Subject: Handwriting pen plotter for desks

Hello,

We sell equipment to schools and small offices. Our customers want a handwriting pen plotter: a desktop machine that writes text from a PC with an ordinary pen, on loose sheets and in notebooks. We expect to sell 2,000 a year.

It must reach any point of an A4 page inside a 10 mm margin, and hold single sheets or notebooks up to 8 mm thick without tape. The user sets the page by eye and needs a scale for that. Pens are 8 to 14 mm thick and weigh up to 50 g. They should press with 1 to 2 N, adjustable, and the line must show no steps (0.05 mm or finer). We need 200 mm/s. After switching on, the machine must find its own starting point.

Everything that moves, cables included, must stay within 600 x 500 mm of desk. The machine may weigh 3.5 kg without its adapter, because people carry it between rooms. They will lift it by its upper works (allow 50 N), lean a hand on the page (100 N) and push pens in hard (30 N). It works in rooms where others read, so we ask for no more than 50 dB(A) at 1 m.

It must run from the adapter that we already stock: 12 V, 3 A, with a 5.5 x 2.5 mm barrel plug, centre plus. The PC cable is USB mini B.

The works cost should stay near 120 euros, with little money for tooling in the first year.

The maker is a small machine builder with milling, turning, sheet metal work, welding, sawing and 3D printing in house. Moulders, foundries, profile stockists, finishers, spring makers and board assemblers are all within reach.

Regards,
Purchasing

**Design reasoning**

## What the page and the desk ask for

A4 less its margins is 190 x 277 mm of writing. Thick notebooks rule out feeding the paper through rollers, so the page lies still or rides on a table. Writing needs only 1 to 2 N at the tip. The structure is sized by hands: 100 N on the page, 50 N of lifting and 30 N on the pen holder.

## Who moves: page, arm or bridge

| Layout | At the brief's limits | Verdict |
|---|---|---|
| Table moves under a fixed bridge | fits if it moves the short way (210 + 190 = 400 mm), but the hand's 100 N rests on wheels and every notebook adds to the moving mass | out |
| Arm held at one end | even across the page's short side, 0.05 mm of play over a 52 mm wheelbase gives 0.05 x 200 / 52 = 0.19 mm at the pen | out |
| Bridge on two rails, driven at one end | the free end can lag 0.05 x 394 / 52 = 0.38 mm | out |
| Bridge driven at both ends | one motor more, no free end | chosen |

X is the bridge's stroke and Y the carriage's. The rails lie along the bed's short ends, 394 mm apart between centres. The 416 mm beam crosses the long way, its underside 44.5 mm above the page.

## Rails that are also the frame

Ball rails on both long axes would need a frame under them. A 20 x 20 V-slot profile is frame, track and belt channel in one, which serves the cost aim. Each of the three trucks has four 15.2 mm acetal V-wheels. The lower two sit on eccentrics that take out the play.

The profile has I = 6,900 mm⁴. The 0.6 kg head makes the beam sag 5.9 x 416³ / (48 x 70,000 x 6,900) = 0.02 mm. Lifting with 50 N at mid-span gives 50 x 416 / 4 / 690 = 7.5 MPa.

The wheels meet the belt anchors at the ends of travel. That leaves 220 mm in X and 336 mm in Y.

## Belts that touch no wheel

Each travel motor rides on its truck and pulls itself along an open GT2 belt lying in the profile's slot, so there are no end pulleys. The belt must rise to the pulley between the upper wheels. Led round those wheels it would slip, because they roll on the slot's flanks at a smaller radius than their tips. Two free 633ZZ bearings turn it instead and hold its back 1 mm below the wheels. They are 5 mm wide and dip through the 6.4 mm throat. The belt wraps 205° of the 20-tooth pulley, 11 teeth.

One turn is 40 mm, so a 1/16 step is 40 / 3,200 = 0.0125 mm.

## Force against need, within 36 W

At 1 A, four motors take 4 x 2 x 1² x 4.2 = 33.6 W in cold windings alone, nearly all that the adapter gives. At 0.8 A it is 21.5 W cold, and about 32 W with warm windings and driver losses (estimate).

| Axis | Needed | Available |
|---|---|---|
| X | 1.4 kg x 2 m/s² = 2.8 N, plus rolling drag | 2 x 10 N rated |
| Y | 0.6 kg x 2 m/s² = 1.2 N, plus drag | 10 N rated |
| Pen lift | slide 1.0 N + heavy pen 0.4 N + spring 3.4 N = 4.8 N | 10 N rated |

Peak pull on X and Y is 0.16 x 0.8 / 0.00637 = 20 N a motor; rated is half of that. Silent stepper drivers are chosen for the noise limit.

## A pen that rests instead of being pushed

A solenoid knocks at every stroke. A rigid drive could press a raised page with the motor's peak of 20 N. So the lift belt only pulls up. Its crimped end lifts a fork on the slide, and once the pen lands the crimp sinks on alone.

A spring and the slide's weight of 1.0 N press the pen on, less the rail's drag. The spring's post slides 4 mm each way. A spring of 0.064 N/mm would span only 0.064 x 8 = 0.5 N there, not the 1 N from 1 to 2 N. This one has 30 turns of 0.4 mm wire, 3.6 mm across their middle: 70,000 x 0.4⁴ / (8 x 3.6³ x 30) = 0.16 N/mm. The turns lie open, so it has no pull of its own when slack. It is just slack on the page with the post at its top. With the post at the bottom it reaches 1.0 + 0.16 x 8 = 2.3 N, which leaves 0.3 N for the drag, still to be measured. The lift pulls up to 1.4 + 0.16 x 21.5 = 4.8 N. The slide runs on a 50 mm miniature ball rail, with 10 mm of lift above the page and 1.5 mm of travel below it.

## The bed as housing

A 2 mm aluminium sheet folds into table, side walls and rail flanges, with the controller under its left margin. It weighs about 0.8 kg. In 1.5 mm steel it would weigh 1.8 kg and bring the machine to 3.8 kg.

With 100 N over a 40 mm patch at mid-bed the stress is about 43 MPa, and the sheet dips about 2.4 mm while the hand rests there (simply supported plate). The grid lines leave 1.7 mm of it: 43 x (2 / 1.7)² = 60 MPa, against a yield of at least 160 MPa, so it springs back.

## Pieces without tooling

At 2,000 a year, laser, brake and saw need no dies of their own for each piece, and a laser-cut hole can be moved without new tools.

| Piece | Material | Process | What it asks of the shape |
|---|---|---|---|
| Bed | 5052-H32, 2 mm | laser, six bends, engrave after anodising | open corners |
| Long cover | 5052-H32, 1 mm | laser, three bends | walls apart at the corners |
| End rails, beam | 6063-T6 V-slot | saw, then drill and ream, or tap | one stock section |
| Gantry, carriage and lift plates | 6061-T6, 3 mm | laser, drill, tap in jigs | flat, all holes from the faces |
| Pen plate, belt keeper | 6061-T6, 2 and 3 mm | laser | flat |
| Belt bracket | DC01, 1.5 mm | laser, bend, drill | tight bends, hence steel |
| Pen clamp | 6061-T6 | milled from flat bar | two set-ups with a rotary axis |
| Lift spring | stainless 304 | coiled | open turns, hook ends |
| Controller board | FR4 | etched, assembled | two layers |

Aluminium pieces are anodised black. Motors, wheels, bearings, belts, pulleys, ball rail, paper clip, switches and feet are bought.

## Leads that follow the head

Two wrapped bundles rise from one hole at the bed's far left corner. The head's loop is 575 mm long and needs 485 mm at the farthest corner; the gantry's is 330 for 255. The leads of the near motor and the near home switch run in the beam's side slot. The two gantry motors face each other and share the direction signal, so one lead crosses a winding; each has its own pulses. Four lever switches give the home position, pen first: one for the pen, one for the carriage and one for each side of the gantry.

## Building and servicing

1. Rivet the clip to the bed; dowel and screw on the rails; add the feet.
2. Fit each travel motor to its plate, then the idlers, which cover the lower motor screws, then the wheels.
3. Build the lift and join it to the carriage. Lay the leads of the near motor and the near home switch in the beam's slot under its cover strip, then roll the head onto the beam.
4. Screw the gantry plates to the beam, then thread and pinch the beam's belt. Lay the rail belts in, roll the gantry on and set the eccentrics.
5. Thread the rail belts over their pulleys and pinch them. Push the gantry against its right-hand anchors and jack both strikers fast where the switches have just clicked. Lay in the other leads with their plugs on.
6. Plug in the controller and close the cover. A 350 mm service loop lets it lie open beside the machine.

## Check against the brief

| Target | Verdict |
|---|---|
| A4 inside 10 mm margins | met: the pen sweeps 220 x 336 mm; with the page against the clip's base it reaches to 7 mm from the top edge |
| Sheets and 8 mm notebooks without tape | a sprung clip takes them, its bail opening by 60°; the head stays at least 29 mm above the bed, and the pen is clamped higher; the clip's grip on the top 4 mm is to be tested |
| Scale for the page | 10 mm grid, engraved after anodising so that its lines show bare metal; anodised with the bed, they would be as black as the sheet; this costs a second set-up; legibility to be tested |
| Pens 8 to 14 mm, 50 g | met: 15 mm bore; an 8 mm pen takes 20.5 mm of the 25 mm thumb screw, and 50 g bring the lift to 4.8 N of its 10 N |
| 1 to 2 N, adjustable | 1.0 to 2.3 N calculated with a light pen, less the drag; a 50 g pen adds about 0.4 N and so misses the low end of the range; question to the buyer: may a 50 g pen start at 1.4 N?; to be tested |
| Steps of 0.05 mm | 0.0125 mm as commanded; the written line is to be tested |
| 200 mm/s | 2.8 N of 20 N in X and 1.2 N of 10 N in Y, before drag, which is to be measured; to be tested |
| Finds its start | the pen, the carriage and each side of the gantry have their own switches, which click at 7.5° of lever swing, before the stops at 9°, see below; the homing run is still to be programmed and tested |
| 600 x 500 mm | 474 x 326 mm without the cables; about 520 x 450 mm with their loops, whose free swing is to be tested |
| 3.5 kg | met: 2.8 kg, estimated |
| 100, 50 and 30 N | 60 MPa in the bed, which dips, and 7.5 MPa in the beam, of at least 160 and 170 MPa at yield; the joints and the pen holder are to be tested |
| 50 dB(A) | to be tested |
| 12 V, 3 A adapter | 8.5 mm opening for a 5.5 x 2.5 socket, centre plus, which isn't in the model yet; 32 W / 12 V = 2.7 A, to be tested with warm motors |
| USB mini B | its 13 x 10.5 mm opening in the left wall passes plug bodies up to 12 x 9.5 mm; the socket has yet to be drawn on the board |
| 120 euros | not costed, so the parts list must be priced before release; stock profile, bought wheels and dieless sheet work serve it |

If one gantry side loses steps, a single home switch and shared pulses would leave it behind until the user pushed the gantry against its end anchors with the power off. So each side has its own switch and its own pulses, and the gantry squares itself at switch-on. This costs a lead, and a socket and a pulse line on the board. A striker set 0.1 mm out skews a 277 mm line by 0.1 x 277 / 394 = 0.07 mm.

Trade-offs, and what they leave open:

- The axes run without feedback. Steps lost in mid-page stay lost until the next homing, so long pages are to be tested.
- The pen can sink when the power is off, and there is no emergency button, only the rocker switch. The buyer must say whether the pen may mark the page then, or the lift needs a brake; a risk assessment must settle the button.
- The idler screws hold by 2.5 mm of thread, because the motor sits behind the plate. They need 0.6 N m and thread lock. That is about 1,000 N, or 1,000 / (π x 3 x 2.5 / 2) = 85 MPa of shear in the thread, of the plate's 138 MPa.
- V-wheels on both rails fix the gauge twice, so the gantry plates must flex to take up errors. Each gives 0.2 mm under 25 N; whether folded beds keep the gauge within that is to be measured.
- An A4 sheet set to the grid's left line runs over the bed's right-hand bend for its last 5 mm; the writing ends 10 mm from the edge, on the flat.

design.py (build123d, millimetres) builds the pieces and their assembly, and ends with product, the parts list, where each made piece names the folder of its shop programs. Its other words: bodies: what moves as one, the first standing still; joins: how the copies of a body hold; joints: a tree, each at 0 in the pose drawn; holds_by: the pair that keeps a setting, or hand, or load; stops: copies that meet at the end of a range; couples: gears, screws, belts and cables; followers: pushed along until they touch; springs: their two ends; cables: drawn only; order: each copy with the way it comes from, and how far; show: about six seconds of the product at work; in_place: wound, tied or threaded where it sits; carries: the load of its use; yearly: how many are made in a year; spec: the ratings, loads, sizes and flows of such a product; aside: pushed off its place meanwhile; drives: what moves each axis; tools: tool points with their payload. Part 1 of 3:

FILE: design.py
"""Four-motor handwriting plotter: a folded bed between two V-slot rails, a belt-driven gantry and carriage, and a belt pen lift."""
import math

from build123d import *


# Bed: one folded sheet. Its plain left margin covers the controller.
BED_W, BED_L, BED_T, BED_R = 300, 374, 2, 2
BED_Z = 37  # top of the bed above the desk
SIDE_L, SIDE_DEPTH, SIDE_LIP = 350, 25, 23  # side walls and the lips that carry the feet
LIP_NOTCH = (15.5, 26)  # depth and length of the room in the left lip under the processor module's pins
END_W, END_DEPTH = 290, 21  # end flanges that carry the rails
CORNER_R = 2  # on the free corners of lips, flanges and cover
GRID_X, GRID_Y, GRID_PITCH, GRID_COLUMNS, GRID_ROWS, GRID_TICK = -59, -180, 10, 20, 30, 2  # the scale that the page is set by; its rows end in a tick on the left
GRID_LINE, GRID_DEPTH = 0.16, 0.3  # engraved after anodising, so that the lines show bare metal
GROMMET_AT, GROMMET_HOLE, GROMMET_BORE, GROMMET_D, GROMMET_FLANGE, GROMMET_SLIT = (-131.5, 171), 15, 11, 18, 2, 0.2  # the leads' plugs pass the bare hole; then the slit grommet goes round the leads
FOOT_X, FOOT_Y = 138, 162
FOOT_D, FOOT_SOLE, FOOT_H, FOOT_SEAT, FOOT_RECESS, FOOT_WASHER = 20, 17, BED_Z - SIDE_DEPTH, 3.4, 9, (10.6, 4.3, 1)
PORT_Z = 24.5  # height of the openings in the left wall
JACK_Y, JACK_HOLE = 24, 8.5  # for a barrel plug 12 long
JACK_PLUG, JACK_AMPS = (5.5, 2.5), 5  # the barrel socket's size and rating, centre plus
USB_Y, USB_HOLE = 88, (13, 10.5)  # lets the body of a USB mini B plug in, up to 12 x 9.5
ROCKER_Y, ROCKER_HOLE, ROCKER_RIM, ROCKER_DEPTH, ROCKER_TILT = -16, (13.7, 8.5), (15, 10.5, 1.5), 10.5, 11  # KCD11 power switch
ROCKER_TABS, ROCKER_TAB = (0, 5), (0.8, 2.8, 6)

# Screws: head diameter, head height and key of ISO 4762 and ISO 7380; clearance holes; outside, bore and thickness of washers.
# The screws of motors, pulleys, idlers, rails, beam, guide, stops, pen plate and clamp go in with medium thread lock.
CAP = {2: (3.8, 2, 1.5), 3: (5.5, 3, 2.5), 4: (7, 4, 3), 5: (8.5, 5, 4)}
BUTTON = {3: (5.7, 1.65, 2), 5: (9.5, 2.75, 3)}
THREAD_PITCH = {2: 0.4, 3: 0.5, 4: 0.7, 5: 0.8}
CLEAR = {3: 3.4, 4: 4.5, 5: 5.5}
TAPPING_D, TAPPING_L, TAPPING_HEAD, TAPPING_POINT, TAPPING_HOLE = 3.5, 9.5, (6.6, 2.9), 2.8, 2.7  # sheet-metal screws of feet and cover
RIVET_NUT_HOLE, RIVET_NUT_BODY, RIVET_NUT_HEAD, RIVET_NUT_NECK, RIVET_NUT_THREAD = 5, (4.9, 8.2), (6, 0.5), 3.7, 3.7  # M3, set from outside
WASHER = {2: (5, 2.2, 0.3), 5: (10, 5, 0.5)}
STANDOFF_D, HEAVY_STANDOFF_D, NUT_T = 4.2, 5.4, 2.4
DOWEL_D, DOWEL_HOLE = 3, 2.98
LOCK_NUT = {3: (5.5, NUT_T, 1.6), 5: (8, 3.5, 1.5)}  # across flats, hexagon and collar

# 20 x 20 V-slot profile, slot 6
PROFILE, PROFILE_R, CORE_HOLE = 20, 1.5, 4.2
SLOT_MOUTH, SLOT_THROAT, SLOT_LIP, SLOT_W, SLOT_FLOOR, SLOT_DEPTH = 9.2, 6.4, 1.8, 11, 6.3, 5.8
RAIL_L, RAIL_Y, RAIL_DROP = BED_W, (BED_L + PROFILE) / 2, 0.5  # the gantry plates spring 0.2 each, under 25 N, to take up what the gauge of the rails strays
RAIL_Z = BED_Z - RAIL_DROP - PROFILE / 2
RAIL_SCREWS, RAIL_SCREW_L = (-120, 0, 120), 25  # driven from outside, their heads deep in the outer slot
RAIL_PINS, RAIL_PIN_L, PIN_HOLE, PIN_SLOT = (-105, 105), 20, 3.2, 2  # two dowels set each rail, in a hole and a slot of the flange
SLOT_BOTTOM = PROFILE / 2 - SLOT_DEPTH
ANCHOR_L, ANCHOR_W, ANCHOR_T, ANCHOR_NECK, ANCHOR_SUNK, ANCHOR_SCREW = 10, 10, 2.5, 6, 0.6, 4  # slot nuts that pinch the belts

# Trucks: four V-wheels, two belt idlers, a plate and a motor. Their sizes count from the middle of the profile: x along it, y up, z toward the motor.
WHEEL_D, WHEEL_W, WHEEL_FLAT, WHEEL_RIB_BORE = 15.2, 9, 5.8, 9  # mini V-wheel
BEARING_BORE, BEARING_D, BEARING_W, BEARING_INNER, BEARING_PLAY = 5, 10, 4, 6.6, 0.02  # MR105
WHEEL_PRELOAD = 0.05  # the eccentrics press each pair of wheels this far into the slots
WHEEL_SUNK = (SLOT_MOUTH - WHEEL_FLAT) / 2 + WHEEL_PRELOAD
AXLE_X, AXLE_Y, AXLE_HOLE = 26, PROFILE / 2 + WHEEL_D / 2 - WHEEL_SUNK, 5.1
AXLES = [(x, y) for y in (AXLE_Y, -AXLE_Y) for x in (-AXLE_X, AXLE_X)]
FLOATING_HOLE = 6  # in the lift plate, which lets the lower axles follow their eccentrics
SPACER_D, SPACER_BORE, SPACER_L, LONG_SPACER_L = 8, 5.1, 6.5, 12
ECCENTRIC_AF, ECCENTRIC_SEAT, ECCENTRIC_PLAY, ECCENTRIC_BOSS, ECCENTRIC_NOSE, THROW = 8, 7.2, 0.1, 2.5, 1, 0.5  # one on each lower axle
EDGE_BREAK = 0.3
PLATE_T, PLATE_R = 3, 2
PLATE_IN = WHEEL_W / 2 + SPACER_L
PLATE_OUT = PLATE_IN + PLATE_T
LOWER_HEAD = PLATE_OUT + WASHER[5][2]
SKIRT_W, SKIRT_BOTTOM, SKIRT_TOP, SHOULDER, TOWER_W = 67, -23, 22, 28, 43
MOTOR_Y = 32
IDLER_BORE, IDLER_D, IDLER_W, IDLER_INNER, IDLER_SHIELD = 3, 13, 5, 6, 11.4  # 633ZZ; it dips through the slot's throat, which guides the belt's edges
IDLER_X, BELT_CLEAR = 9.5, 1  # the idlers stand between the upper wheels and hold the belt's back this far under them
IDLER_Y = AXLE_Y - WHEEL_D / 2 - BELT_CLEAR + IDLER_D / 2
IDLER_AXLES = [(x, IDLER_Y) for x in (-IDLER_X, IDLER_X)]
IDLER_SPACER, IDLER_SCREW_L = (6, 3.2, PLATE_IN - IDLER_W / 2), 16  # outside, bore and length; the screw is tightened to 0.6 N m and ends short of the motor's flange

# NEMA 17 steppers: 42.3 square, four M3 on 31, pilot 22
MOTOR_S, MOTOR_L, LIFT_MOTOR_L, MOTOR_FRONT, MOTOR_REAR, MOTOR_CORNER, STATOR_CORNER = 42.3, 26, 23, 8, 10, 4, 6
MOTOR_PITCH, MOTOR_TAP, PILOT_D, PILOT_H, PILOT_HOLE = 31, 4.5, 22, 2, 22.2
SHAFT_D, SHAFT_FLAT, SHAFT_L, LIFT_SHAFT_L = 5, 0.5, 20, 12
SOCKET, PLUG = (16, 4, 8), (14, 5.5, 4.5)  # six-way PH socket on the rear cap, and its plug
MOTOR_PINS, CROSSED_PINS = (1, 3, 4, 6), (3, 1, 4, 6)  # where the board's pins 1 to 4 arrive; the windings lie on 1 and 3 and on 4 and 6
CASE_SCREW_D, CASE_SCREW_SINK, REAR_BORE = 5.5, 2.4, 9

# GT2 belts, 6 wide, and their pulleys
BELT_PITCH, BELT_W, BELT_BACK, BELT_LAND, TOOTH_H, TOOTH_ROOT, TOOTH_TIP = 2, 6, 0.38, 0.25, 0.7, 1.1, 0.5
BELT_KINK, TAIL_BEND, TAIL_DROP = 2, 4, 9  # the rail belts' tails hang over the rails' ends
GRIP_TAIL, GRIP_RISE = 22, 25  # length and slope of the tail that the beam's belt is pulled taut by, behind the far plate
PULLEY_TEETH, PULLEY_D, PULLEY_HUB, PULLEY_FACE, PULLEY_FLANGE = 20, 16, 8, 7, 1
SET_SCREW_Z, SET_SCREW_L, SET_SCREWS = 3.5, 5, ((0, SHAFT_D / 2 - SHAFT_FLAT), (90, SHAFT_D / 2))  # one on the shaft's flat, one beside it
LIFT_TEETH, LIFT_PULLEY_D, LIFT_PULLEY_HUB = 16, 13, 2  # comes pressed on its motor
PULLEY_R, LIFT_R = (teeth * BELT_PITCH / (2 * math.pi) for teeth in (PULLEY_TEETH, LIFT_TEETH))

# Gantry and carriage
GANTRY_X, CARRIAGE_Y = -52, 150
BEAM_RISE, BEAM_L, BEAM_TAP = 65, 2 * (RAIL_Y + PLATE_IN), 12
BEAM_Z = RAIL_Z + BEAM_RISE
GANTRY_TOP = BEAM_RISE + PROFILE / 2 + 1
SEAT_X, SEAT_PIN_L = 6.8, 8
SEAT_PINS = [(-SEAT_X, -(PROFILE + DOWEL_D) / 2), (SEAT_X, -(PROFILE + DOWEL_D) / 2), ((PROFILE + DOWEL_D) / 2, SEAT_X)]  # the beam lies on two dowels and against a third at each end
LEAD_X, NOTCH_X, NOTCH_W = -8, -12, 3.6  # the leads of the near motor and the near home switch drop through a hooked notch in each plate into line with the beam's left slot; they lie still there, on tumbled edges
TAIL_SLOT, TAIL_SLOT_Y = (7.5, 3.5), 5.85
STRIP_L = BEAM_L - 16  # cover strip over those leads
CARRIAGE_TOP = MOTOR_Y + TOWER_W / 2
STOP_REACH = ANCHOR_L + AXLE_X + math.sqrt((WHEEL_D / 2) ** 2 - (WHEEL_D / 2 - WHEEL_SUNK + ANCHOR_SUNK) ** 2)  # from a profile's end to the truck that has run against its anchor
X_END, Y_END = RAIL_L / 2 - STOP_REACH, BEAM_L / 2 - STOP_REACH  # the pen's point sweeps x -61 to 159 and y -180.7 to 155, all of the grid

# Pen lift. Its sizes count from the middle of the beam: x toward the far rail, y up, z toward the pen.
LIFT_IN = WHEEL_W / 2 + LONG_SPACER_L
LIFT_OUT = LIFT_IN + PLATE_T
LIFT_MOTOR_Y, PEN_LIFT, PEN_UP = 68, 10, 3.5
PEN_DOWN = PEN_LIFT + 1.5  # the lower stop lies beyond the page, so that the pen rests on its point
LIFT_TOP, LIFT_WING = LIFT_MOTOR_Y + TOWER_W / 2, 47  # the skirt rises on the far side to carry the pen's home switch
GUIDE_Y, GUIDE_L, GUIDE_W, GUIDE_H, GUIDE_PITCH, GUIDE_SINK = 9, 50, 9, 6.5, 20, 3.5  # MGN9 ball rail
BLOCK_Y, BLOCK_L, BLOCK_STEEL, BLOCK_W, BLOCK_H, BLOCK_GAP, BLOCK_HOLES = 16, 28.9, 18.9, 20, 10, 2, (15, 10)  # MGN9C block
BRACKET_T, BRACKET_R, BRACKET_LEG, TAB_H = 1.5, 1, 10.5, 8
BRACKET_Z = LIFT_OUT + BLOCK_H
LIFT_BELT_Z = LIFT_IN + PILOT_H + 0.5 + LIFT_PULLEY_HUB + PULLEY_FACE / 2
LIFT_BELT_X = (BELT_LAND + TOOTH_H - BELT_BACK) / 2 - LIFT_R
FORK_Y, FORK_W, FORK_GAP = 55.5, 10, 1.9  # underside, width and gap of the fork that the lift belt hangs through
FOLD_T = 2 * (BELT_BACK + BELT_LAND) + TOOTH_H  # the belt's end is doubled back, teeth in teeth
CRIMP_L, CRIMP_WALL, LIFT_TAIL = 6, 1, 24  # the sleeve on that fold, and the belt's free end below the pulley
KEEPER_GAP, KEEPER_WALL, KEEPER_LEG, KEEPER_LIFT, KEEPER_EAR, KEEPER_CORNER = 0.3, 4, 3, 3, 4.5, 1.5  # the keeper lies nearer to the belt's back than a tooth is high
KEEPER_R = LIFT_R + BELT_BACK + KEEPER_GAP
STOP_X, STOP_TOP_Y = -15.5, 43.5  # two screw heads stop the bracket's lug
LUG_Y = STOP_TOP_Y - CAP[3][0] / 2 - PEN_UP - TAB_H / 2
STOP_LOW_Y = LUG_Y - TAB_H / 2 - PEN_DOWN - CAP[3][0] / 2
TRIP_X, TRIP_Y = -STOP_X, 26  # a second lug works the pen's home switch
HOOK_HOLE, HOOK_DROP = 2, 1
SPRING_WIRE, SPRING_D, SPRING_COILS, SPRING_FREE, SPRING_L = 0.4, 4, 30, 24, 38  # a tension spring with open turns, 0.16 N/mm; with the slide's weight it presses the pen on with 1.0 to 2.3 N
POST_D, POST_L, POST_SLOT, SPRING_Z = 3, 16, 8, LIFT_OUT + 6
PEN_POST = (STOP_X, LUG_Y - TAB_H / 2 - SPRING_L - POST_D / 2)  # slides in a slot and sets the pen's pressure
PEN_PLATE_W, PEN_PLATE_H, PEN_PLATE_T, PEN_PLATE_Y, PEN_PLATE_CORNER = 46, 102, 2, -13, 5
PEN_PLATE_Z = BRACKET_Z + BRACKET_T
CLAMP_W, CLAMP_OUT, CLAMP_H, CLAMP_R, CLAMP_HEEL, CLAMP_BORE, CLAMP_CENTRE = 34, 27, 14, 8, 0.5, 15, 16  # takes pens of 8 to 14
CLAMP_Y, BORE_Y = (CLAMP_W - PEN_PLATE_W) / 2, -10  # the clamp is flush with the plate's near edge, and its bore lies toward that side
CLAMP_SCREWS, CLAMP_TAP, THUMB_TAP = 14, 7, 7
CLAMP_Z = PEN_PLATE_Z + PEN_PLATE_T
KNOB_D, KNOB_H, KNOB_SCREW, KNOB_RIBS = 15, 8, 25, 24
PEN_D, PEN_L, PEN_GRIP, PEN_CONE, PEN_PLUG, PEN_PLUG_D = 9.5, 131, 46, 14, 5, 8
PEN_CLIP, PEN_CLIP_DROP = (2, 3, 34), 14
PEN_AT = (GANTRY_X + CLAMP_Z + CLAMP_CENTRE, CARRIAGE_Y + BORE_Y - (CLAMP_BORE - PEN_D) / 2, BED_Z + PEN_LIFT)

# Paper clip
CLIP_X, CLIP_Y, CLIP_W, CLIP_DEEP, CLIP_T, BARREL_D = 41, 180, 102, 18, 0.6, 7
BAIL_W, BAIL_REACH, BAIL_WIRE, BAIL_BOW, BAIL_OPEN, PAD_L, PAD_T = 116, 22, 2.2, 5, 60, 16, 3.4
RIVET_PITCH, RIVET_SET, RIVET_D, RIVET_HOLE = 85, 9, 3, 3.1
RIVETS = [(CLIP_X + side * RIVET_PITCH / 2, CLIP_Y - RIVET_SET) for side in (-1, 1)]

# Controller and its long cover under the bed
COVER_X0, COVER_X1, COVER_L, COVER_T, COVER_R, COVER_WALL = -150, -50, 290, 1, 1, 22
COVER_END_X, COVER_Z = -124, BED_Z - SIDE_DEPTH - COVER_T
COVER_POST_HOLE, COVER_LIP_HOLE = 3.6, 4.8  # close over the standoffs, on which the sheet bears 0.9 wide; roomy under the lip, two bends away
COVER_POSTS = [(-59, 126), (-75, -126)]  # flush standoffs in the bed; the first lies under the beam
COVER_SCREWS = [(-FOOT_X, y) for y in (-126, 126)]
VENT_X, VENT_Y, VENT_PITCH, VENT_COUNT, VENT = -95, 58, 10, 9, (36, 3)
BOARD_W, BOARD_L, BOARD_T, BOARD_R, BOARD_HOLE, BOARD_LIFT = 84, 108, 1.6, 2, 3.2, 6  # leads are cropped to 1.5 under the board
BOARD_X, BOARD_Y, BOARD_Z = -105.5, 58, COVER_Z + BOARD_LIFT
BOARD_HOLES = [(x, y) for x in (-16.5, 37.5) for y in (-49.5, 49.5)]
MOTOR_SOCKETS = [(35, y) for y in (-38.5, -15.5, 7.5, 30.5)]  # near gantry, far gantry, carriage and lift motor
HOME_SOCKETS = [(x, 1) for x in (-12, -23, -34, -1)]  # far gantry, carriage, pen and near gantry
SWITCH_SOCKET = (-7, -47)
SUPPLY_VOLTS, SUPPLY_AMPS, FUSE_AMPS, PHASE_AMPS, PHASE_OHMS = 12, 3, 4, 0.8, 4.2

# Home switches and cable clips
SWITCH_L, SWITCH_H, SWITCH_T, SWITCH_FOOT, SWITCH_PITCH, SWITCH_HOLE = 19.8, 10.2, 6.4, 2.9, 9.5, 2.35
SWITCH_LUGS, SWITCH_LUG = (-8, 0.8, 8), (0.5, 6.4, 3.2)  # common, make and break
LEVER_HINGE, LEVER_L, LEVER_W, LEVER_T, LEVER_EYE, LEVER_ANGLE, LEVER_SWING = (-8.6, 7.6), 22.6, 3.6, 0.3, 1.2, 12.5, 10.5
# The pen homes first, upward; then the head homes to the far right corner, away from the paper clip and the cable loops.
# A lever switches 7.5 degrees into its swing, and its axis meets the stop at 9.
SWITCH_X, SWITCH_Y, SWITCH_Z = (-24.2, 0), (-31, 0), (25, 42.4)  # on the far gantry plate, the carriage plate and the lift plate
SWITCH_NEAR = (-SWITCH_X[0], SWITCH_X[1])  # on the near gantry plate, so that each side of the gantry finds its own home
STRIKER_X, STRIKER_L = 146, 12  # a screw that is jacked fast in each rail's outer slot, where it sets the home of that side of the gantry
CLIP_BAND, CLIP_WIDE, CLIP_ARM = 1.2, 7, 9
TIE_AT, WALL_TIE = (17.5, 71), (140, 21)  # on the far gantry plate, and inside the bed's left wall
BUNDLE_D, WIRE_D, SUPPLY_D, WRAP_PITCH, PH_PITCH, XH_PITCH = 7, 1.1, 1.6, 7, 2, 2.5

LOW = (Align.CENTER, Align.CENTER, Align.MIN)
HIGH = (Align.CENTER, Align.CENTER, Align.MAX)


# ---------------------------------------------------------------- Shared features

def folded(plane, corners, thickness, radius):
    """The section of a bent sheet whose middle runs through the corners."""
    with BuildSketch(plane) as section:
        with BuildLine():
            FilletPolyline(*corners, radius=radius + thickness / 2)
        trace(line_width=thickness)
    return section.sketch


def ring(outside, bore, height):
    with BuildPart() as part:
        Cylinder(outside / 2, height, align=LOW)
        Hole(bore / 2)
    return part.part


def slot_corners():
    """One slot of the profile, opening toward +y."""
    top = PROFILE / 2
    half = [(SLOT_MOUTH / 2, top), (SLOT_THROAT / 2, top - (SLOT_MOUTH - SLOT_THROAT) / 2), (SLOT_THROAT / 2, top - SLOT_LIP), (SLOT_W / 2, top - SLOT_LIP),
            (SLOT_W / 2, top - SLOT_DEPTH + (SLOT_W - SLOT_FLOOR) / 2), (SLOT_FLOOR / 2, top - SLOT_DEPTH)]
    return [(-x, y) for x, y in half] + half[::-1]


def profile_section():
    with BuildSketch() as section:
        RectangleRounded(PROFILE, PROFILE, PROFILE_R)
        with PolarLocations(0, 4):
            Polygon(*slot_corners(), align=None, mode=Mode.SUBTRACT)
        Circle(CORE_HOLE / 2, mode=Mode.SUBTRACT)
    return section.sketch


def truck_outline(top, motor_y, corner=0, wing=0):
    """A wide skirt under a tower with a NEMA 17 seat. With a wing, the skirt rises that high on one side."""
    tower = [(TOWER_W / 2, top - corner), (TOWER_W / 2 - corner, top)] if corner else [(TOWER_W / 2, top)]
    left, right = [[(SKIRT_W / 2, SKIRT_BOTTOM), (SKIRT_W / 2, high or SKIRT_TOP), (TOWER_W / 2, high or SHOULDER), *tower] for high in (0, wing)]
    with BuildSketch() as plate:
        Polygon(*right, *[(-x, y) for x, y in left[::-1]], align=None)
        fillet(plate.vertices(), PLATE_R)
        with Locations((0, motor_y)):
            Circle(PILOT_HOLE / 2, mode=Mode.SUBTRACT)
            with GridLocations(MOTOR_PITCH, MOTOR_PITCH, 2, 2):
                Circle(CLEAR[3] / 2, mode=Mode.SUBTRACT)
    return plate.sketch


def drill_plate(holes):
    """Holes (places, diameter, face) through a truck's plate, each with a lead-in on the face that its part comes from."""
    for places, d, face in holes:
        with Locations(*[Pos(x, y, face) * Rot(0 if face else 180, 0, 0) for x, y in places]):
            CounterSinkHole(d / 2, d / 2 + EDGE_BREAK, counter_sink_angle=90)


def truck_holes():
    return [(AXLES[:2], AXLE_HOLE, PLATE_T), (eccentric_seats(), ECCENTRIC_SEAT, 0)]


def gantry_holes(hand):
    return truck_holes() + [([(0, BEAM_RISE)], CLEAR[5], PLATE_T), (seat_pins(hand), DOWEL_HOLE, 0)]


def seat_pins(hand):
    return [(hand * x, BEAM_RISE + y) for x, y in SEAT_PINS]


def switch_screws(at, upright=True):
    return [(at[0], at[1] + side) if upright else (at[0] + side, at[1]) for side in (-SWITCH_PITCH / 2, SWITCH_PITCH / 2)]


def eccentric_seats():
    return [(x - math.copysign(THROW, x), y) for x, y in AXLES[2:]]


FEET = [(x, y) for x in (-FOOT_X, FOOT_X) for y in (-FOOT_Y, FOOT_Y)]
BOARD_POSTS = [(BOARD_X + x, BOARD_Y + y) for x, y in BOARD_HOLES]
LIFT_HOLES = [(AXLES[:2], AXLE_HOLE, 0), (AXLES[2:], FLOATING_HOLE, 0)]
GUIDE_SCREWS = [(0, GUIDE_Y + side * GUIDE_PITCH) for side in (-1, 1)]  # the rail's middle hole stays empty, so the block never leaves the rail
STOP_SCREWS = [(STOP_X, STOP_TOP_Y), (STOP_X, STOP_LOW_Y)]


# ---------------------------------------------------------------- Made pieces

def make_bed():
    """The origin is the middle of the writing face."""
    side, end, top, lip = (BED_W - BED_T) / 2, (BED_L - BED_T) / 2, -BED_T / 2, BED_T / 2 - SIDE_DEPTH
    wall = [(BED_W / 2 - SIDE_LIP, lip), (side, lip), (side, top)]
    with BuildPart() as bed:
        Box(BED_W - 2 * (BED_R + BED_T), BED_L - 2 * (BED_R + BED_T), BED_T, align=HIGH)
        extrude(folded(Plane.XZ, wall + [(-x, z) for x, z in wall[::-1]], BED_T, BED_R), amount=SIDE_L / 2, both=True)
        extrude(folded(Plane.YZ, [(end, -END_DEPTH), (end, top), (-end, top), (-end, -END_DEPTH)], BED_T, BED_R), amount=END_W / 2, both=True)
        fillet(bed.edges().filter_by(Axis.Z).filter_by(lambda e: abs(e.center().Z - lip) < 0.1 and abs(e.center().X) < BED_W / 2 - SIDE_LIP + 0.1), CORNER_R)
        fillet(bed.edges().filter_by(Axis.Y).filter_by(lambda e: abs(e.center().Z + END_DEPTH) < 0.1 and abs(e.center().Y) > SIDE_L / 2), CORNER_R)
        with BuildSketch():
            with Locations(GROMMET_AT):
                Circle(GROMMET_HOLE / 2)
            with Locations(*RIVETS):
                Circle(RIVET_HOLE / 2)
            with Locations(*COVER_POSTS):
                Circle(HEAVY_STANDOFF_D / 2)
        extrude(amount=-BED_T, mode=Mode.SUBTRACT)
        with BuildSketch(Plane.XY.offset(-SIDE_DEPTH)):  # in the lips: the screws of feet and cover, and the notch
            with Locations(*FEET, *COVER_SCREWS):
                Circle(TAPPING_HOLE / 2)
            with Locations((SIDE_LIP - BED_W / 2, USB_Y)):
                RectangleRounded(2 * LIP_NOTCH[0], LIP_NOTCH[1], CORNER_R)
        extrude(amount=BED_T, mode=Mode.SUBTRACT)
        with BuildSketch(Plane.XZ):  # rivet nuts and dowels of the rails, through both end flanges
            with Locations(*[(x, RAIL_Z - BED_Z) for x in RAIL_SCREWS]):
                Circle(RIVET_NUT_HOLE / 2)
            with Locations((RAIL_PINS[0], RAIL_Z - BED_Z)):
                Circle(PIN_HOLE / 2)
            with Locations((RAIL_PINS[1], RAIL_Z - BED_Z)):
                SlotCenterToCenter(PIN_SLOT, PIN_HOLE)
        extrude(amount=BED_L / 2, both=True, mode=Mode.SUBTRACT)
        with BuildSketch(Plane.YZ.offset(-BED_W / 2)):  # power, USB, switch and cable clip
            with Locations((JACK_Y, PORT_Z - BED_Z)):
                Circle(JACK_HOLE / 2)
            with Locations((USB_Y, PORT_Z - BED_Z)):
                RectangleRounded(*USB_HOLE, 1)
            with Locations((ROCKER_Y, PORT_Z - BED_Z)):
                Rectangle(*ROCKER_HOLE)
            with Locations((WALL_TIE[0], WALL_TIE[1] - BED_Z)):
                Circle(CLEAR[3] / 2)
        extrude(amount=BED_T, mode=Mode.SUBTRACT)
        with BuildSketch():
            with Locations((GRID_X + GRID_COLUMNS * GRID_PITCH / 2, GRID_Y + GRID_ROWS * GRID_PITCH / 2)):
                with GridLocations(GRID_PITCH, 0, GRID_COLUMNS + 1, 1):
                    Rectangle(GRID_LINE, GRID_ROWS * GRID_PITCH + GRID_LINE)
                with Locations((-GRID_TICK / 2, 0)), GridLocations(0, GRID_PITCH, 1, GRID_ROWS + 1):
                    Rectangle(GRID_COLUMNS * GRID_PITCH + GRID_TICK + GRID_LINE, GRID_LINE)
        extrude(amount=-GRID_DEPTH, mode=Mode.SUBTRACT)
    return bed.part


def make_long_cover():
    """The origin lies on its underside, below the middle of the bed."""
    wall, end, floor = COVER_X1 - COVER_T / 2, (COVER_L - COVER_T) / 2, COVER_T / 2
    flat_x1, flat_l = COVER_X1 - COVER_R - COVER_T, COVER_L - 2 * (COVER_R + COVER_T)
    with BuildPart() as cover:
        extrude(folded(Plane.XZ, [(COVER_X0, floor), (wall, floor), (wall, COVER_WALL)], COVER_T, COVER_R), amount=flat_l / 2 - COVER_T, both=True)
        with Locations((COVER_X0, 0, 0)):
            Box(flat_x1 - COVER_X0, flat_l, COVER_T, align=(Align.MIN, Align.CENTER, Align.MIN))
        extrude(folded(Plane.YZ.offset(COVER_END_X), [(-end, COVER_WALL), (-end, floor), (end, floor), (end, COVER_WALL)], COVER_T, COVER_R),
                amount=flat_x1 - COVER_T - COVER_END_X, dir=(1, 0, 0))
        fillet(cover.edges().filter_by(Axis.Z).group_by(Axis.X)[0], CORNER_R)
        with BuildSketch():
            with Locations(*COVER_POSTS):
                Circle(COVER_POST_HOLE / 2)
            with Locations(*COVER_SCREWS):
                Circle(COVER_LIP_HOLE / 2)
            with Locations(*BOARD_POSTS):
                Circle(STANDOFF_D / 2)
            with Locations((VENT_X, VENT_Y), (VENT_X, -VENT_Y)), GridLocations(0, VENT_PITCH, 1, VENT_COUNT):
                SlotOverall(*VENT)
        extrude(amount=COVER_T, mode=Mode.SUBTRACT)
    return cover.part


def make_end_rail():
    with BuildPart() as rail:
        extrude(profile_section(), amount=RAIL_L / 2, both=True)
        for places, d in ((RAIL_SCREWS, CLEAR[3]), (RAIL_PINS, DOWEL_HOLE)):
            with Locations(*[(0, 0, z) for z in places]):
                Cylinder(d / 2, PROFILE, rotation=(90, 0, 0), mode=Mode.SUBTRACT)
    return rail.part


def make_beam():
    with BuildPart() as beam:
        extrude(profile_section(), amount=BEAM_L / 2, both=True)
        with Locations(Pos(0, 0, BEAM_L / 2), Pos(0, 0, -BEAM_L / 2) * Rot(180, 0, 0)):
            Cylinder(5 / 2, BEAM_TAP, align=HIGH, mode=Mode.SUBTRACT)  # M5 in the core hole
    return beam.part


def gantry_plate(hand):
    """The face at z = 0 looks toward the beam."""
    with BuildPart() as plate:
        extrude(truck_outline(GANTRY_TOP, MOTOR_Y), amount=PLATE_T)
        with BuildSketch():
            SlotCenterPoint((hand * (NOTCH_X + LEAD_X) / 2, BEAM_RISE), (hand * LEAD_X, BEAM_RISE), NOTCH_W)
            SlotCenterPoint((hand * NOTCH_X, GANTRY_TOP), (hand * NOTCH_X, BEAM_RISE), NOTCH_W)
        extrude(amount=PLATE_T, mode=Mode.SUBTRACT)
        fillet(plate.edges().filter_by(Axis.Z).filter_by(lambda e: e.center().Y > BEAM_RISE + NOTCH_W / 4 and abs(e.center().X - hand * NOTCH_X) < NOTCH_W / 2 + 0.1), NOTCH_W / 4)
        drill_plate(gantry_holes(hand))
        with Locations(*IDLER_AXLES):
            Hole(IDLER_BORE / 2)  # M3
    return plate.part


def make_gantry_plate():
    with BuildPart() as plate:
        add(gantry_plate(1))
        with Locations(*switch_screws(SWITCH_NEAR)):
            Hole(2 / 2)  # M2
    return plate.part


def make_far_gantry_plate():
    """The other hand, with the belt's slot and the threads for cable clip and home switch."""
    with BuildPart() as plate:
        add(gantry_plate(-1))
        with BuildSketch(), Locations((0, BEAM_RISE + TAIL_SLOT_Y)):
            RectangleRounded(*TAIL_SLOT, 0.5)
        extrude(amount=PLATE_T, mode=Mode.SUBTRACT)
        with Locations(TIE_AT):
            Hole(3 / 2)  # M3
        with Locations(*switch_screws(SWITCH_X)):
            Hole(2 / 2)  # M2
    return plate.part


def make_carriage_plate():
    with BuildPart() as plate:
        extrude(truck_outline(CARRIAGE_TOP, MOTOR_Y, MOTOR_CORNER), amount=PLATE_T)
        drill_plate(truck_holes())
        with Locations(*IDLER_AXLES):
            Hole(IDLER_BORE / 2)  # M3
        with Locations(*switch_screws(SWITCH_Y)):
            Hole(2 / 2)  # M2
    return plate.part


def make_lift_plate():
    with BuildPart() as plate:
        extrude(truck_outline(LIFT_TOP, LIFT_MOTOR_Y, MOTOR_CORNER, LIFT_WING), amount=PLATE_T)
        drill_plate(LIFT_HOLES)
        with Locations(*GUIDE_SCREWS, *STOP_SCREWS):
            Hole(3 / 2)  # M3
        with Locations(*switch_screws(SWITCH_Z, False)):
            Hole(2 / 2)  # M2
        with BuildSketch(), Locations(PEN_POST):
            SlotCenterToCenter(POST_SLOT, CLEAR[3], rotation=90)
        extrude(amount=PLATE_T, mode=Mode.SUBTRACT)
    return plate.part


def make_belt_keeper():
    """An arch between the lift pulley's flanges that keeps the belt in mesh over half a turn, on a bar across the motor's two near screws. The origin lies on the motor's axis."""
    arch, ear, bar = KEEPER_R + KEEPER_WALL, MOTOR_PITCH / 2 + KEEPER_EAR, MOTOR_PITCH / 2 - KEEPER_EAR
    with BuildPart() as keeper:
        with BuildSketch() as outline:
            Polygon((-ear, -ear), (-bar, -ear), (-bar, -KEEPER_LEG), (arch, -KEEPER_LEG), (arch, arch), (-bar, arch), (-bar, ear), (-ear, ear), align=None)
            fillet(outline.vertices().group_by(Axis.X)[-1].sort_by(Axis.Y)[-1], arch)
            SlotCenterPoint((0, -KEEPER_LEG), (0, 0), 2 * KEEPER_R, mode=Mode.SUBTRACT)
            fillet(outline.vertices().filter_by(lambda v: min(abs(v.X), abs(v.Y)) > 1), KEEPER_CORNER)
            with Locations((-MOTOR_PITCH / 2, 0)), GridLocations(0, MOTOR_PITCH, 1, 2):
                Circle(CLEAR[3] / 2, mode=Mode.SUBTRACT)
        extrude(amount=PLATE_T)
    return keeper.part


def make_pen_plate():
    with BuildPart() as plate:
        with BuildSketch() as outline:
            with Locations((0, PEN_PLATE_Y + PEN_PLATE_H / 2)):
                Rectangle(PEN_PLATE_W, PEN_PLATE_H)
            chamfer(outline.vertices().group_by(Axis.Y)[-1], PEN_PLATE_CORNER)
            fillet(outline.vertices(), PLATE_R)
            with Locations((0, BLOCK_Y)), GridLocations(*BLOCK_HOLES, 2, 2):
                Circle(CLEAR[3] / 2, mode=Mode.SUBTRACT)
            with Locations((0, PEN_PLATE_Y + CLAMP_H / 2)), GridLocations(CLAMP_SCREWS, 0, 2, 1):
                Circle(CLEAR[3] / 2, mode=Mode.SUBTRACT)
        extrude(amount=PEN_PLATE_T)
    return plate.part


def bracket_web():
    """The flat part of the belt bracket, up to where its lugs and its fork bend."""
    lug, wide, low, top = TRIP_X - BRACKET_T / 2 - BRACKET_R, BLOCK_W / 2 + 1, BLOCK_Y - BLOCK_W / 2, FORK_Y - BRACKET_R
    trip, stop = [[(wide, y - TAB_H / 2), (lug, y - TAB_H / 2), (lug, y + TAB_H / 2)] for y in (TRIP_Y, LUG_Y)]
    left, right = LIFT_BELT_X - FORK_W / 2, LIFT_BELT_X + FORK_W / 2
    return [(-wide, low), (wide, low), *trip, (wide, TRIP_Y + TAB_H / 2), (right, top - TAB_H), (right, top), (left, top), (left, LUG_Y + TAB_H / 2), *[(-x, y) for x, y in stop[::-1]]]


def make_belt_bracket():
    """Lies between guide block and pen plate. Its fork rests on the belt's crimp; one lug takes the pen spring and meets the stops, the other works the home switch."""
    middle, tip, prong = BRACKET_T / 2, BRACKET_T - BRACKET_LEG, (FORK_W - FORK_GAP) / 2
    with BuildPart() as bracket:
        with BuildSketch():
            Polygon(*bracket_web(), align=None)
            with Locations((0, BLOCK_Y)), GridLocations(*BLOCK_HOLES, 2, 2):
                Circle(CLEAR[3] / 2, mode=Mode.SUBTRACT)
        extrude(amount=BRACKET_T)
        for x, y in ((STOP_X, LUG_Y), (TRIP_X, TRIP_Y)):
            extrude(folded(Plane.XZ.offset(-y), [(x - math.copysign(2 * BRACKET_T, x), middle), (x, middle), (x, tip)], BRACKET_T, BRACKET_R), amount=TAB_H / 2, both=True)
        for side in (-1, 1):
            corners = [(FORK_Y - 2 * BRACKET_T, middle), (FORK_Y + middle, middle), (FORK_Y + middle, tip)]
            extrude(folded(Plane.YZ.offset(LIFT_BELT_X + side * (FORK_GAP + prong) / 2), corners, BRACKET_T, BRACKET_R), amount=prong / 2, both=True)
        with Locations(Pos(STOP_X, LUG_Y - HOOK_DROP, SPRING_Z - BRACKET_Z) * Rot(0, 90, 0)):
            Cylinder(HOOK_HOLE / 2, BRACKET_T, mode=Mode.SUBTRACT)
    return bracket.part


def make_pen_clamp():
    """The face at x = 0 lies on the pen plate, whose middle is at y = 0."""
    far = CLAMP_Y + CLAMP_W / 2
    with BuildPart() as clamp:
        with BuildSketch() as section:
            with Locations((0, CLAMP_Y)):
                Rectangle(CLAMP_OUT, CLAMP_W, align=(Align.MIN, Align.CENTER))
            fillet(section.vertices().group_by(Axis.X)[-1], CLAMP_R)
            fillet(section.vertices().group_by(Axis.X)[0], CLAMP_HEEL)
            with Locations((CLAMP_CENTRE, BORE_Y)):
                Circle(CLAMP_BORE / 2, mode=Mode.SUBTRACT)
        extrude(amount=CLAMP_H)
        chamfer(clamp.edges().group_by(Axis.Z)[0] + clamp.edges().group_by(Axis.Z)[-1], EDGE_BREAK)
        with Locations(Pos(CLAMP_CENTRE, far, CLAMP_H / 2) * Rot(-90, 0, 0)):  # M4 for the thumb screw, behind a clear hole
            CounterBoreHole(4 / 2, CLEAR[4] / 2, far - BORE_Y - CLAMP_BORE / 2 - THUMB_TAP, far - BORE_Y)
        for y, depth in ((-CLAMP_SCREWS / 2, CLAMP_CENTRE), (CLAMP_SCREWS / 2, CLAMP_TAP + 3 * THREAD_PITCH[3])):  # M3; the first runs out in the bore
            with Locations(Pos(0, y, CLAMP_H / 2) * Rot(0, -90, 0)):
                CounterBoreHole((3 - THREAD_PITCH[3]) / 2, 3 / 2, CLAMP_TAP, depth)
    return clamp.part


def make_lift_spring():
    return ring(SPRING_D, SPRING_D - 2 * SPRING_WIRE, SPRING_L)


def make_controller_board():
    with BuildPart() as board:
        with BuildSketch():
            RectangleRounded(BOARD_W, BOARD_L, BOARD_R)
            with Locations(*BOARD_HOLES):
                Circle(BOARD_HOLE / 2, mode=Mode.SUBTRACT)
        extrude(amount=BOARD_T)
    return board.part


# ---------------------------------------------------------------- Bought drive parts

def make_motor(length, spare_hole=False):
    """The flange lies on z = 0, the body below it, the socket toward +y."""
    with BuildPart() as motor:
        for top, tall, corner in ((0, MOTOR_FRONT, MOTOR_CORNER), (-MOTOR_FRONT, length - MOTOR_FRONT - MOTOR_REAR, STATOR_CORNER), (MOTOR_REAR - length, MOTOR_REAR, MOTOR_CORNER)):
            side = MOTOR_S - (0.6 if corner == STATOR_CORNER else 0)
            with BuildSketch(Plane.XY.offset(top)) as slab:
                Rectangle(side, side)
                chamfer(slab.vertices(), corner)
            extrude(amount=-tall)
        Cylinder(PILOT_D / 2, PILOT_H, align=LOW)
        chamfer(motor.edges().group_by(Axis.Z)[-1], EDGE_BREAK)
        with Locations((0, MOTOR_S / 2, 1 - length)):
            Box(*SOCKET, align=(Align.CENTER, Align.MIN, Align.MIN))
        Hole(SHAFT_D / 2 + 0.05)
        with GridLocations(MOTOR_PITCH, MOTOR_PITCH, 2, 2):
            Cylinder(3 / 2, MOTOR_TAP, align=HIGH, mode=Mode.SUBTRACT)
        with Locations((0, 0, -length)):
            Cylinder(REAR_BORE / 2, 1.5, align=LOW, mode=Mode.SUBTRACT)
            with Locations(*motor_corners()[spare_hole:]):
                Cylinder(CASE_SCREW_D / 2 + 0.3, CASE_SCREW_SINK, align=LOW, mode=Mode.SUBTRACT)
            if spare_hole:  # M3 for the cable clip
                with Locations(motor_corners()[0]):
                    Cylinder(3 / 2, MOTOR_TAP, align=LOW, mode=Mode.SUBTRACT)
    return motor.part


def motor_corners():
    return [(x * MOTOR_PITCH / 2, y * MOTOR_PITCH / 2) for x in (1, -1) for y in (1, -1)]


def make_case_screws(length, spare_hole=False):
    with BuildPart() as heads:
        with Locations((0, 0, 0.4 - length)), Locations(*motor_corners()[spare_hole:]):
            Cylinder(CASE_SCREW_D / 2, CASE_SCREW_SINK - 0.4, align=LOW)
            Box(3, 0.7, 1, align=LOW, mode=Mode.SUBTRACT)
            Box(0.7, 3, 1, align=LOW, mode=Mode.SUBTRACT)
    return heads.part


def make_motor_plug(length):
    with BuildPart() as plug:
        with Locations((0, MOTOR_S / 2 + SOCKET[1], 1 + SOCKET[2] / 2 - length)):
            Box(*PLUG, align=(Align.CENTER, Align.MIN, Align.CENTER))
        chamfer(plug.edges().filter_by(Axis.Y), 0.6)
    return plug.part


def make_motor_shaft(length, reach, flat=True):
    with BuildPart() as shaft:
        with Locations((0, 0, reach)):
            Cylinder(SHAFT_D / 2, reach + length - 0.5, align=HIGH)
        chamfer(shaft.edges().filter_by(GeomType.CIRCLE), EDGE_BREAK)
        if flat:
            with Locations((0, SHAFT_D / 2 - SHAFT_FLAT, PILOT_H + 0.5)):
                Box(SHAFT_D, SHAFT_D, reach, align=(Align.CENTER, Align.MIN, Align.MIN), mode=Mode.SUBTRACT)
    return shaft.part


def make_pulley(teeth, diameter, hub, set_screws=()):
    """GT2 pulley: the hub stands on z = 0, its first set screw toward +y."""
    tip = teeth * BELT_PITCH / (2 * math.pi) - BELT_LAND
    with BuildPart() as pulley:
        Cylinder(diameter / 2, hub, align=LOW)
        with BuildSketch(Plane.XY.offset(hub)):
            Circle(tip)
            with PolarLocations(tip - 0.15, teeth):
                Circle(0.6, mode=Mode.SUBTRACT)
        extrude(amount=PULLEY_FACE)
        with Locations((0, 0, hub + PULLEY_FACE)):
            Cylinder(diameter / 2, PULLEY_FLANGE, align=LOW)
        Hole(SHAFT_D / 2)
        for turn, _ in set_screws:
            with Locations(set_screw_axis(turn)):
                Cylinder(3 / 2, diameter, align=LOW, mode=Mode.SUBTRACT)
    return pulley.part


def set_screw_axis(turn):
    return Pos(0, 0, SET_SCREW_Z) * Rot(0, 0, turn) * Rot(-90, 0, 0)


def tangent(first, second):
    """The straight run between two turns (x, y, radius; positive if the belt turns clockwise round it): its ends and its direction."""
    (x0, y0, r0), (x1, y1, r1) = first, second
    angle = math.atan2(y1 - y0, x1 - x0) + math.asin((r1 - r0) / math.hypot(x1 - x0, y1 - y0))
    return *[Vector(x - r * math.sin(angle), y + r * math.cos(angle)) for x, y, r in (first, second)], Vector(math.cos(angle), math.sin(angle))


def belt_section(turns, crest):
    """A toothed belt along its pitch line, the teeth on its right, one of them at the crest."""
    runs = [tangent(a, b) for a, b in zip(turns, turns[1:])]
    with BuildLine() as pitch_line:
        for start, end, _ in runs:
            Line(start, end)
        for (_, end, way), (start, _, _) in zip(runs, runs[1:]):
            TangentArc(end, start, tangent=way)
    path = pitch_line.wire()
    length, flipped = path.length, (path @ 0 - runs[0][0]).length > 0.01

    def beside(s, off):
        u = 1 - s / length if flipped else s / length
        return path @ u + Vector(0, 0, -off if flipped else off).cross(path % u)

    at = path.param_at_point(crest) * length
    first = ((length - at if flipped else at) - TOOTH_ROOT) % BELT_PITCH + TOOTH_ROOT
    tooth = [(-TOOTH_ROOT / 2, 0), (-TOOTH_TIP / 2, TOOTH_H), (TOOTH_TIP / 2, TOOTH_H), (TOOTH_ROOT / 2, 0)]
    teeth = [beside(first + k * BELT_PITCH + s, -BELT_LAND - h) for k in range(int((length - first - TOOTH_ROOT) // BELT_PITCH) + 1) for s, h in tooth]
    backs = [[p + Vector(0, 0, BELT_BACK).cross(way) for p in (start, end)] + [way] for start, end, way in runs]
    with BuildSketch() as section:
        with BuildLine():
            Polyline(backs[0][0], beside(0, -BELT_LAND), *teeth, beside(length, -BELT_LAND), backs[-1][1])
            for start, end, _ in backs:
                Line(start, end)
            for (_, end, way), (start, _, _) in zip(backs, backs[1:]):
                TangentArc(end, start, tangent=way)
        make_face()
    return section.sketch


BELT_LEVEL = IDLER_Y - IDLER_D / 2 - BELT_BACK  # pitch line under the idlers
BELT_FLOOR = SLOT_BOTTOM + TOOTH_H + BELT_LAND  # and under the anchors


def fixed_belt(length, first_end, second_end):
    """The run of a fixed belt: teeth down in the top slot, and pinched under an anchor at each end. The ends are turns, counted outward from the profile's ends."""
    kink = [(-ANCHOR_L, BELT_FLOOR + BELT_KINK, -BELT_KINK), (-ANCHOR_L - 2.5 * BELT_KINK, BELT_LEVEL - BELT_KINK, BELT_KINK)]
    turns = [(-length / 2 - x, y, r) for x, y, r in first_end + kink] + [(length / 2 + x, y, r) for x, y, r in second_end + kink][::-1]
    with BuildPart() as belt:
        extrude(belt_section(turns, (0, BELT_LEVEL)), amount=BELT_W / 2, both=True)
    return belt.part


def make_rail_belt():
    tail = [(TAIL_BEND + BELT_KINK, BELT_FLOOR - TAIL_DROP, 0), (0, BELT_FLOOR - TAIL_BEND, TAIL_BEND)]
    return fixed_belt(RAIL_L, tail, tail)


def make_beam_belt():
    rise = math.radians(GRIP_RISE)
    return fixed_belt(BEAM_L, [(-1, BELT_FLOOR, 0)], [(GRIP_TAIL * math.cos(rise), BELT_FLOOR + GRIP_TAIL * math.sin(rise), 0), (0, BELT_FLOOR + BELT_KINK, -BELT_KINK)])


def make_belt_bight():
    """Where the same belt rises from under one idler, over the pulley and down under the next."""
    idler = -(IDLER_D / 2 + BELT_BACK)
    turns = [(-IDLER_X - BELT_PITCH, BELT_LEVEL, 0), (-IDLER_X, IDLER_Y, idler), (0, MOTOR_Y, PULLEY_R), (IDLER_X, IDLER_Y, idler), (IDLER_X + BELT_PITCH, BELT_LEVEL, 0)]
    with BuildPart() as bight:
        extrude(belt_section(turns, (0, MOTOR_Y + PULLEY_R)), amount=BELT_W / 2, both=True)
        with Locations((0, BELT_LEVEL + BELT_BACK, 0)):
            Box(2 * (IDLER_X - BELT_PITCH), 2 * MOTOR_Y, BELT_W, align=(Align.CENTER, Align.MIN, Align.CENTER), mode=Mode.INTERSECT)
    return bight.part


FOLD_AT = (FOLD_T / 2 - LIFT_R - BELT_BACK, FORK_Y - CRIMP_L)


def lift_belt(mode):
    """One end is doubled back in a crimp under the bracket's fork; the other hangs free beyond the keeper. When the pen lands, the crimp sinks on alone, so the belt never buckles."""
    turns = [(-LIFT_R, FORK_Y, 0), (0, LIFT_MOTOR_Y, LIFT_R), (LIFT_R, LIFT_MOTOR_Y - LIFT_TAIL, 0)]
    with BuildPart() as belt:
        extrude(belt_section(turns, (0, LIFT_MOTOR_Y + LIFT_R)), amount=BELT_W / 2, both=True)
        with Locations(FOLD_AT):
            Box(FOLD_T, CRIMP_L, BELT_W, align=(Align.CENTER, Align.MIN, Align.CENTER))
            Cylinder(FOLD_T / 2, BELT_W)
        with Locations((0, LIFT_MOTOR_Y - BELT_PITCH, 0)):
            Box(LIFT_PULLEY_D, LIFT_MOTOR_Y, BELT_W, align=(Align.MAX, Align.MAX, Align.CENTER), mode=mode)
    return belt.part


def make_lift_belt():
    return lift_belt(Mode.INTERSECT)


def make_lift_belt_bight():
    return lift_belt(Mode.SUBTRACT)


def make_belt_crimp():
    with BuildPart() as crimp:
        with BuildSketch(Plane.XZ):
            RectangleRounded(FOLD_T + 2 * CRIMP_WALL, BELT_W + 2 * CRIMP_WALL, CRIMP_WALL)
            Rectangle(FOLD_T, BELT_W, mode=Mode.SUBTRACT)
        extrude(amount=-CRIMP_L)
    return crimp.part


def make_wheel():
    """A 90 degree V tyre with a bearing seat each side of a rib."""
    with BuildPart() as wheel:
        Cylinder(WHEEL_D / 2, WHEEL_W)
        chamfer(wheel.edges().filter_by(GeomType.CIRCLE), (WHEEL_W - WHEEL_FLAT) / 2)
        Hole(WHEEL_RIB_BORE / 2)
        with Locations(Pos(0, 0, WHEEL_W / 2), Pos(0, 0, -WHEEL_W / 2) * Rot(180, 0, 0)):
            Cylinder(BEARING_D / 2, BEARING_W, align=HIGH, mode=Mode.SUBTRACT)
    return wheel.part

def make_spacer(outside, bore, length):
    with BuildPart() as sleeve:
        Cylinder(outside / 2, length, align=LOW)
        Hole(bore / 2)
        chamfer(sleeve.edges().filter_by(GeomType.CIRCLE), 0.2)
    return sleeve.part


def make_eccentric():
    """The nose at z = 0 bears on the wheel's inner ring; the boss at the other end turns in the plate and moves the axle."""
    with BuildPart() as bush:
        Cylinder((ECCENTRIC_SEAT - ECCENTRIC_PLAY) / 2, SPACER_L + ECCENTRIC_BOSS, align=LOW)
        with Locations((THROW, 0)):
            Hole(SPACER_BORE / 2)
        chamfer(bush.edges().filter_by(GeomType.CIRCLE), 0.2)
        with BuildSketch(Plane.XY.offset(ECCENTRIC_NOSE)):
            RegularPolygon(ECCENTRIC_AF / 2, 6, major_radius=False)
            with Locations((THROW, 0)):
                Circle(SPACER_BORE / 2, mode=Mode.SUBTRACT)
        extrude(amount=SPACER_L - ECCENTRIC_NOSE)
    return bush.part


def make_bearing_inner(inner=BEARING_INNER, bore=BEARING_BORE, width=BEARING_W):
    return ring(inner, bore, width)


def make_bearing_outer(outside=BEARING_D, shield=WHEEL_RIB_BORE, inner=BEARING_INNER, width=BEARING_W):
    """The outer ring with the balls and shields, which lie a little back from its faces."""
    with BuildPart() as outer:
        Cylinder(outside / 2, width, align=LOW)
        Hole((inner + BEARING_PLAY) / 2)
        with Locations((0, 0, 0), (0, 0, width)):
            Cylinder(shield / 2, 2 * EDGE_BREAK, mode=Mode.SUBTRACT)
    return outer.part


def guide_section(play):
    half = [(GUIDE_W / 2, -play), (GUIDE_W / 2, 2.9), (3.7, 3.8), (3.7, 4.4), (GUIDE_W / 2, 5.2), (GUIDE_W / 2, GUIDE_H + play)]
    with BuildSketch(Plane.XZ) as section:
        Polygon(*[(x + play, z) for x, z in half], *[(-x - play, z) for x, z in half[::-1]], align=None)
    return section.sketch


def make_guide_rail():
    with BuildPart() as rail:
        extrude(guide_section(0), amount=GUIDE_L / 2, both=True)
        with Locations((0, 0, GUIDE_H)), GridLocations(0, GUIDE_PITCH, 1, 3):
            CounterBoreHole(3.5 / 2, 6 / 2, GUIDE_SINK)
    return rail.part


def make_guide_block():
    with BuildPart() as block:
        with Locations((0, 0, BLOCK_GAP)):
            Box(BLOCK_W, BLOCK_STEEL, BLOCK_H - BLOCK_GAP, align=LOW)
            Box(BLOCK_W - 0.6, BLOCK_L, BLOCK_H - BLOCK_GAP - 0.4, align=LOW)  # end caps with wipers
        extrude(guide_section(0.05), amount=BLOCK_L, both=True, mode=Mode.SUBTRACT)
        with Locations((0, 0, BLOCK_H)), GridLocations(*BLOCK_HOLES, 2, 2):
            Cylinder(3 / 2, 3, align=HIGH, mode=Mode.SUBTRACT)
    return block.part


# ---------------------------------------------------------------- Bought fittings

def slot_nut(length, thick, neck, neck_h, bevel):
    """Its shoulders lie on z = 0, the slot runs along x."""
    half = [(ANCHOR_W / 2 - bevel, -thick), (ANCHOR_W / 2, bevel - thick), (ANCHOR_W / 2, 0), (neck / 2, 0), (neck / 2, neck_h)]
    with BuildPart() as nut:
        with BuildSketch(Plane.YZ):
            Polygon(*half, *[(-y, z) for y, z in half[::-1]], align=None)
        extrude(amount=length / 2, both=True)
        Hole(4 / 2)
    return nut.part


def make_belt_anchor():
    return slot_nut(ANCHOR_L, ANCHOR_T, ANCHOR_NECK, SLOT_LIP - ANCHOR_SUNK, 0.6)


def make_hammer_nut():
    return slot_nut(5.8, 3.1, 5.8, 1.3, 1)


def make_slot_strip():
    """Snaps into the slot's throat; drawn in a slot that opens toward +y."""
    top, throat = PROFILE / 2, SLOT_THROAT / 2
    half = [(SLOT_MOUTH / 2, top), (throat, top - (SLOT_MOUTH - SLOT_THROAT) / 2), (throat, top - SLOT_LIP), (throat + 0.3, top - SLOT_LIP), (throat - 0.2, top - 3), (throat - 0.7, top - 3), (throat - 0.7, top - 0.8)]
    with BuildPart() as strip:
        with BuildSketch():
            Polygon(*half, *[(-x, y) for x, y in half[::-1]], align=None)
        extrude(amount=STRIP_L / 2, both=True)
    return strip.part


def make_clip_base():
    """The origin lies on the bed under the barrel, which holds the spring."""
    with BuildPart() as base:
        with BuildSketch() as plan:
            Rectangle(CLIP_W, CLIP_DEEP, align=(Align.CENTER, Align.MAX))
            fillet(plan.vertices().group_by(Axis.Y)[0], 3)
            with Locations((0, -RIVET_SET)), GridLocations(RIVET_PITCH, 0, 2, 1):
                Circle(RIVET_HOLE / 2, mode=Mode.SUBTRACT)
        extrude(amount=CLIP_T)
        with BuildSketch(Plane.YZ):
            Rectangle(BARREL_D, BARREL_D / 2, align=(Align.CENTER, Align.MIN))
            with Locations((0, BARREL_D / 2)):
                Circle(BARREL_D / 2)
                Circle(BAIL_WIRE / 2 + 0.1, mode=Mode.SUBTRACT)
        extrude(amount=CLIP_W / 2, both=True)
    return base.part


def make_clip_bail():
    """A wire frame that turns in the barrel, with a bow to lift it by."""
    axis, low, x = BARREL_D / 2, PAD_T / 2, (BAIL_W - BAIL_WIRE) / 2
    half = [(CLIP_W / 2 - 10, 0, axis), (x, 0, axis), (x, -BAIL_REACH, low), (x - PAD_L - 6, -BAIL_REACH, low)]
    with BuildPart() as bail:
        with BuildLine() as wire:
            FilletPolyline(*half, (0, -BAIL_REACH + BAIL_BOW / 2, low + BAIL_BOW), *[(-a, b, c) for a, b, c in half[::-1]], radius=2.5)
        with BuildSketch(Plane(wire.wire() @ 0, z_dir=wire.wire() % 0)):
            Circle(BAIL_WIRE / 2)
        sweep(path=wire.wire())
    return bail.part


def make_clip_pads():
    """The two corner pads that press on the page."""
    x = (BAIL_W - BAIL_WIRE) / 2
    with BuildPart() as pads:
        with BuildSketch():
            Polygon((x - PAD_L, -BAIL_REACH - 0.5), (x - 0.5, -BAIL_REACH - 0.5), (x - 0.5, -6), (CLIP_W / 2 + 0.5, -6), (CLIP_W / 2 + 0.5, -CLIP_DEEP - 0.3), (x - PAD_L, -CLIP_DEEP - 0.3), align=None)
            mirror(about=Plane.YZ)
        extrude(amount=PAD_T)
        add(make_clip_bail(), mode=Mode.SUBTRACT)
    return pads.part


def make_pen_grip():
    """The point lies on the origin."""
    with BuildPart() as grip:
        with BuildSketch(Plane.XZ):
            Polygon((0, 0), (0.4, 0), (1.2, 3), (1.8, 3), (PEN_D / 2 - 0.5, PEN_CONE), (PEN_D / 2, PEN_CONE), (PEN_D / 2, PEN_GRIP), (0, PEN_GRIP), align=None)
        revolve(axis=Axis.Z)
    return grip.part


def make_pen_barrel():
    with BuildPart() as barrel:
        with Locations((0, 0, PEN_GRIP)):
            Cylinder(PEN_D / 2, PEN_L - PEN_GRIP - PEN_PLUG, align=LOW)
        Hole(PEN_D / 2 - 1.5)
    return barrel.part


def make_pen_plug():
    with BuildPart() as plug:
        with Locations((0, 0, PEN_L)):
            Cylinder(PEN_PLUG_D / 2, PEN_PLUG, align=HIGH)
        fillet(plug.edges().group_by(Axis.Z)[-1], 1.5)
    return plug.part


def make_pen_pocket_clip():
    with BuildPart() as clip:
        with Locations((PEN_D / 2, 0, PEN_L - PEN_CLIP_DROP)):
            Box(*PEN_CLIP, align=(Align.MIN, Align.CENTER, Align.MAX))
        chamfer(clip.faces().sort_by(Axis.X)[-1].edges().filter_by(Axis.Y), 1.5)
    return clip.part


def make_thumb_screw():
    with BuildPart() as screw:
        Cylinder(KNOB_D / 2, KNOB_H, align=LOW)
        chamfer(screw.edges().filter_by(GeomType.CIRCLE), 0.8)
        with PolarLocations(KNOB_D / 2 + 0.1, KNOB_RIBS):
            Cylinder(0.5, KNOB_H, align=LOW, mode=Mode.SUBTRACT)
        Cylinder(4 / 2, KNOB_SCREW, align=HIGH)
    return screw.part


def make_foot():
    with BuildPart() as foot:
        Cone(FOOT_SOLE / 2, FOOT_D / 2, FOOT_H, align=HIGH)
        fillet(foot.edges().group_by(Axis.Z)[0], 1.2)
        Hole(FOOT_WASHER[1] / 2)
        with Locations((0, 0, -FOOT_SEAT)):
            Cylinder(FOOT_RECESS / 2, FOOT_H, align=HIGH, mode=Mode.SUBTRACT)
            Cylinder(FOOT_WASHER[0] / 2, FOOT_WASHER[2], align=LOW, mode=Mode.SUBTRACT)
    return foot.part


def make_grommet():
    with BuildPart() as grommet:
        with Locations((0, 0, 0), (0, 0, -BED_T - GROMMET_FLANGE)):
            Cylinder(GROMMET_D / 2, GROMMET_FLANGE, align=LOW)
        fillet(grommet.edges().filter_by(GeomType.CIRCLE), 0.8)
        Cylinder(GROMMET_HOLE / 2, BED_T, align=HIGH)
        Hole(GROMMET_BORE / 2)
        Box(GROMMET_SLIT, GROMMET_D, GROMMET_D, align=(Align.CENTER, Align.MIN, Align.CENTER), mode=Mode.SUBTRACT)
    return grommet.part
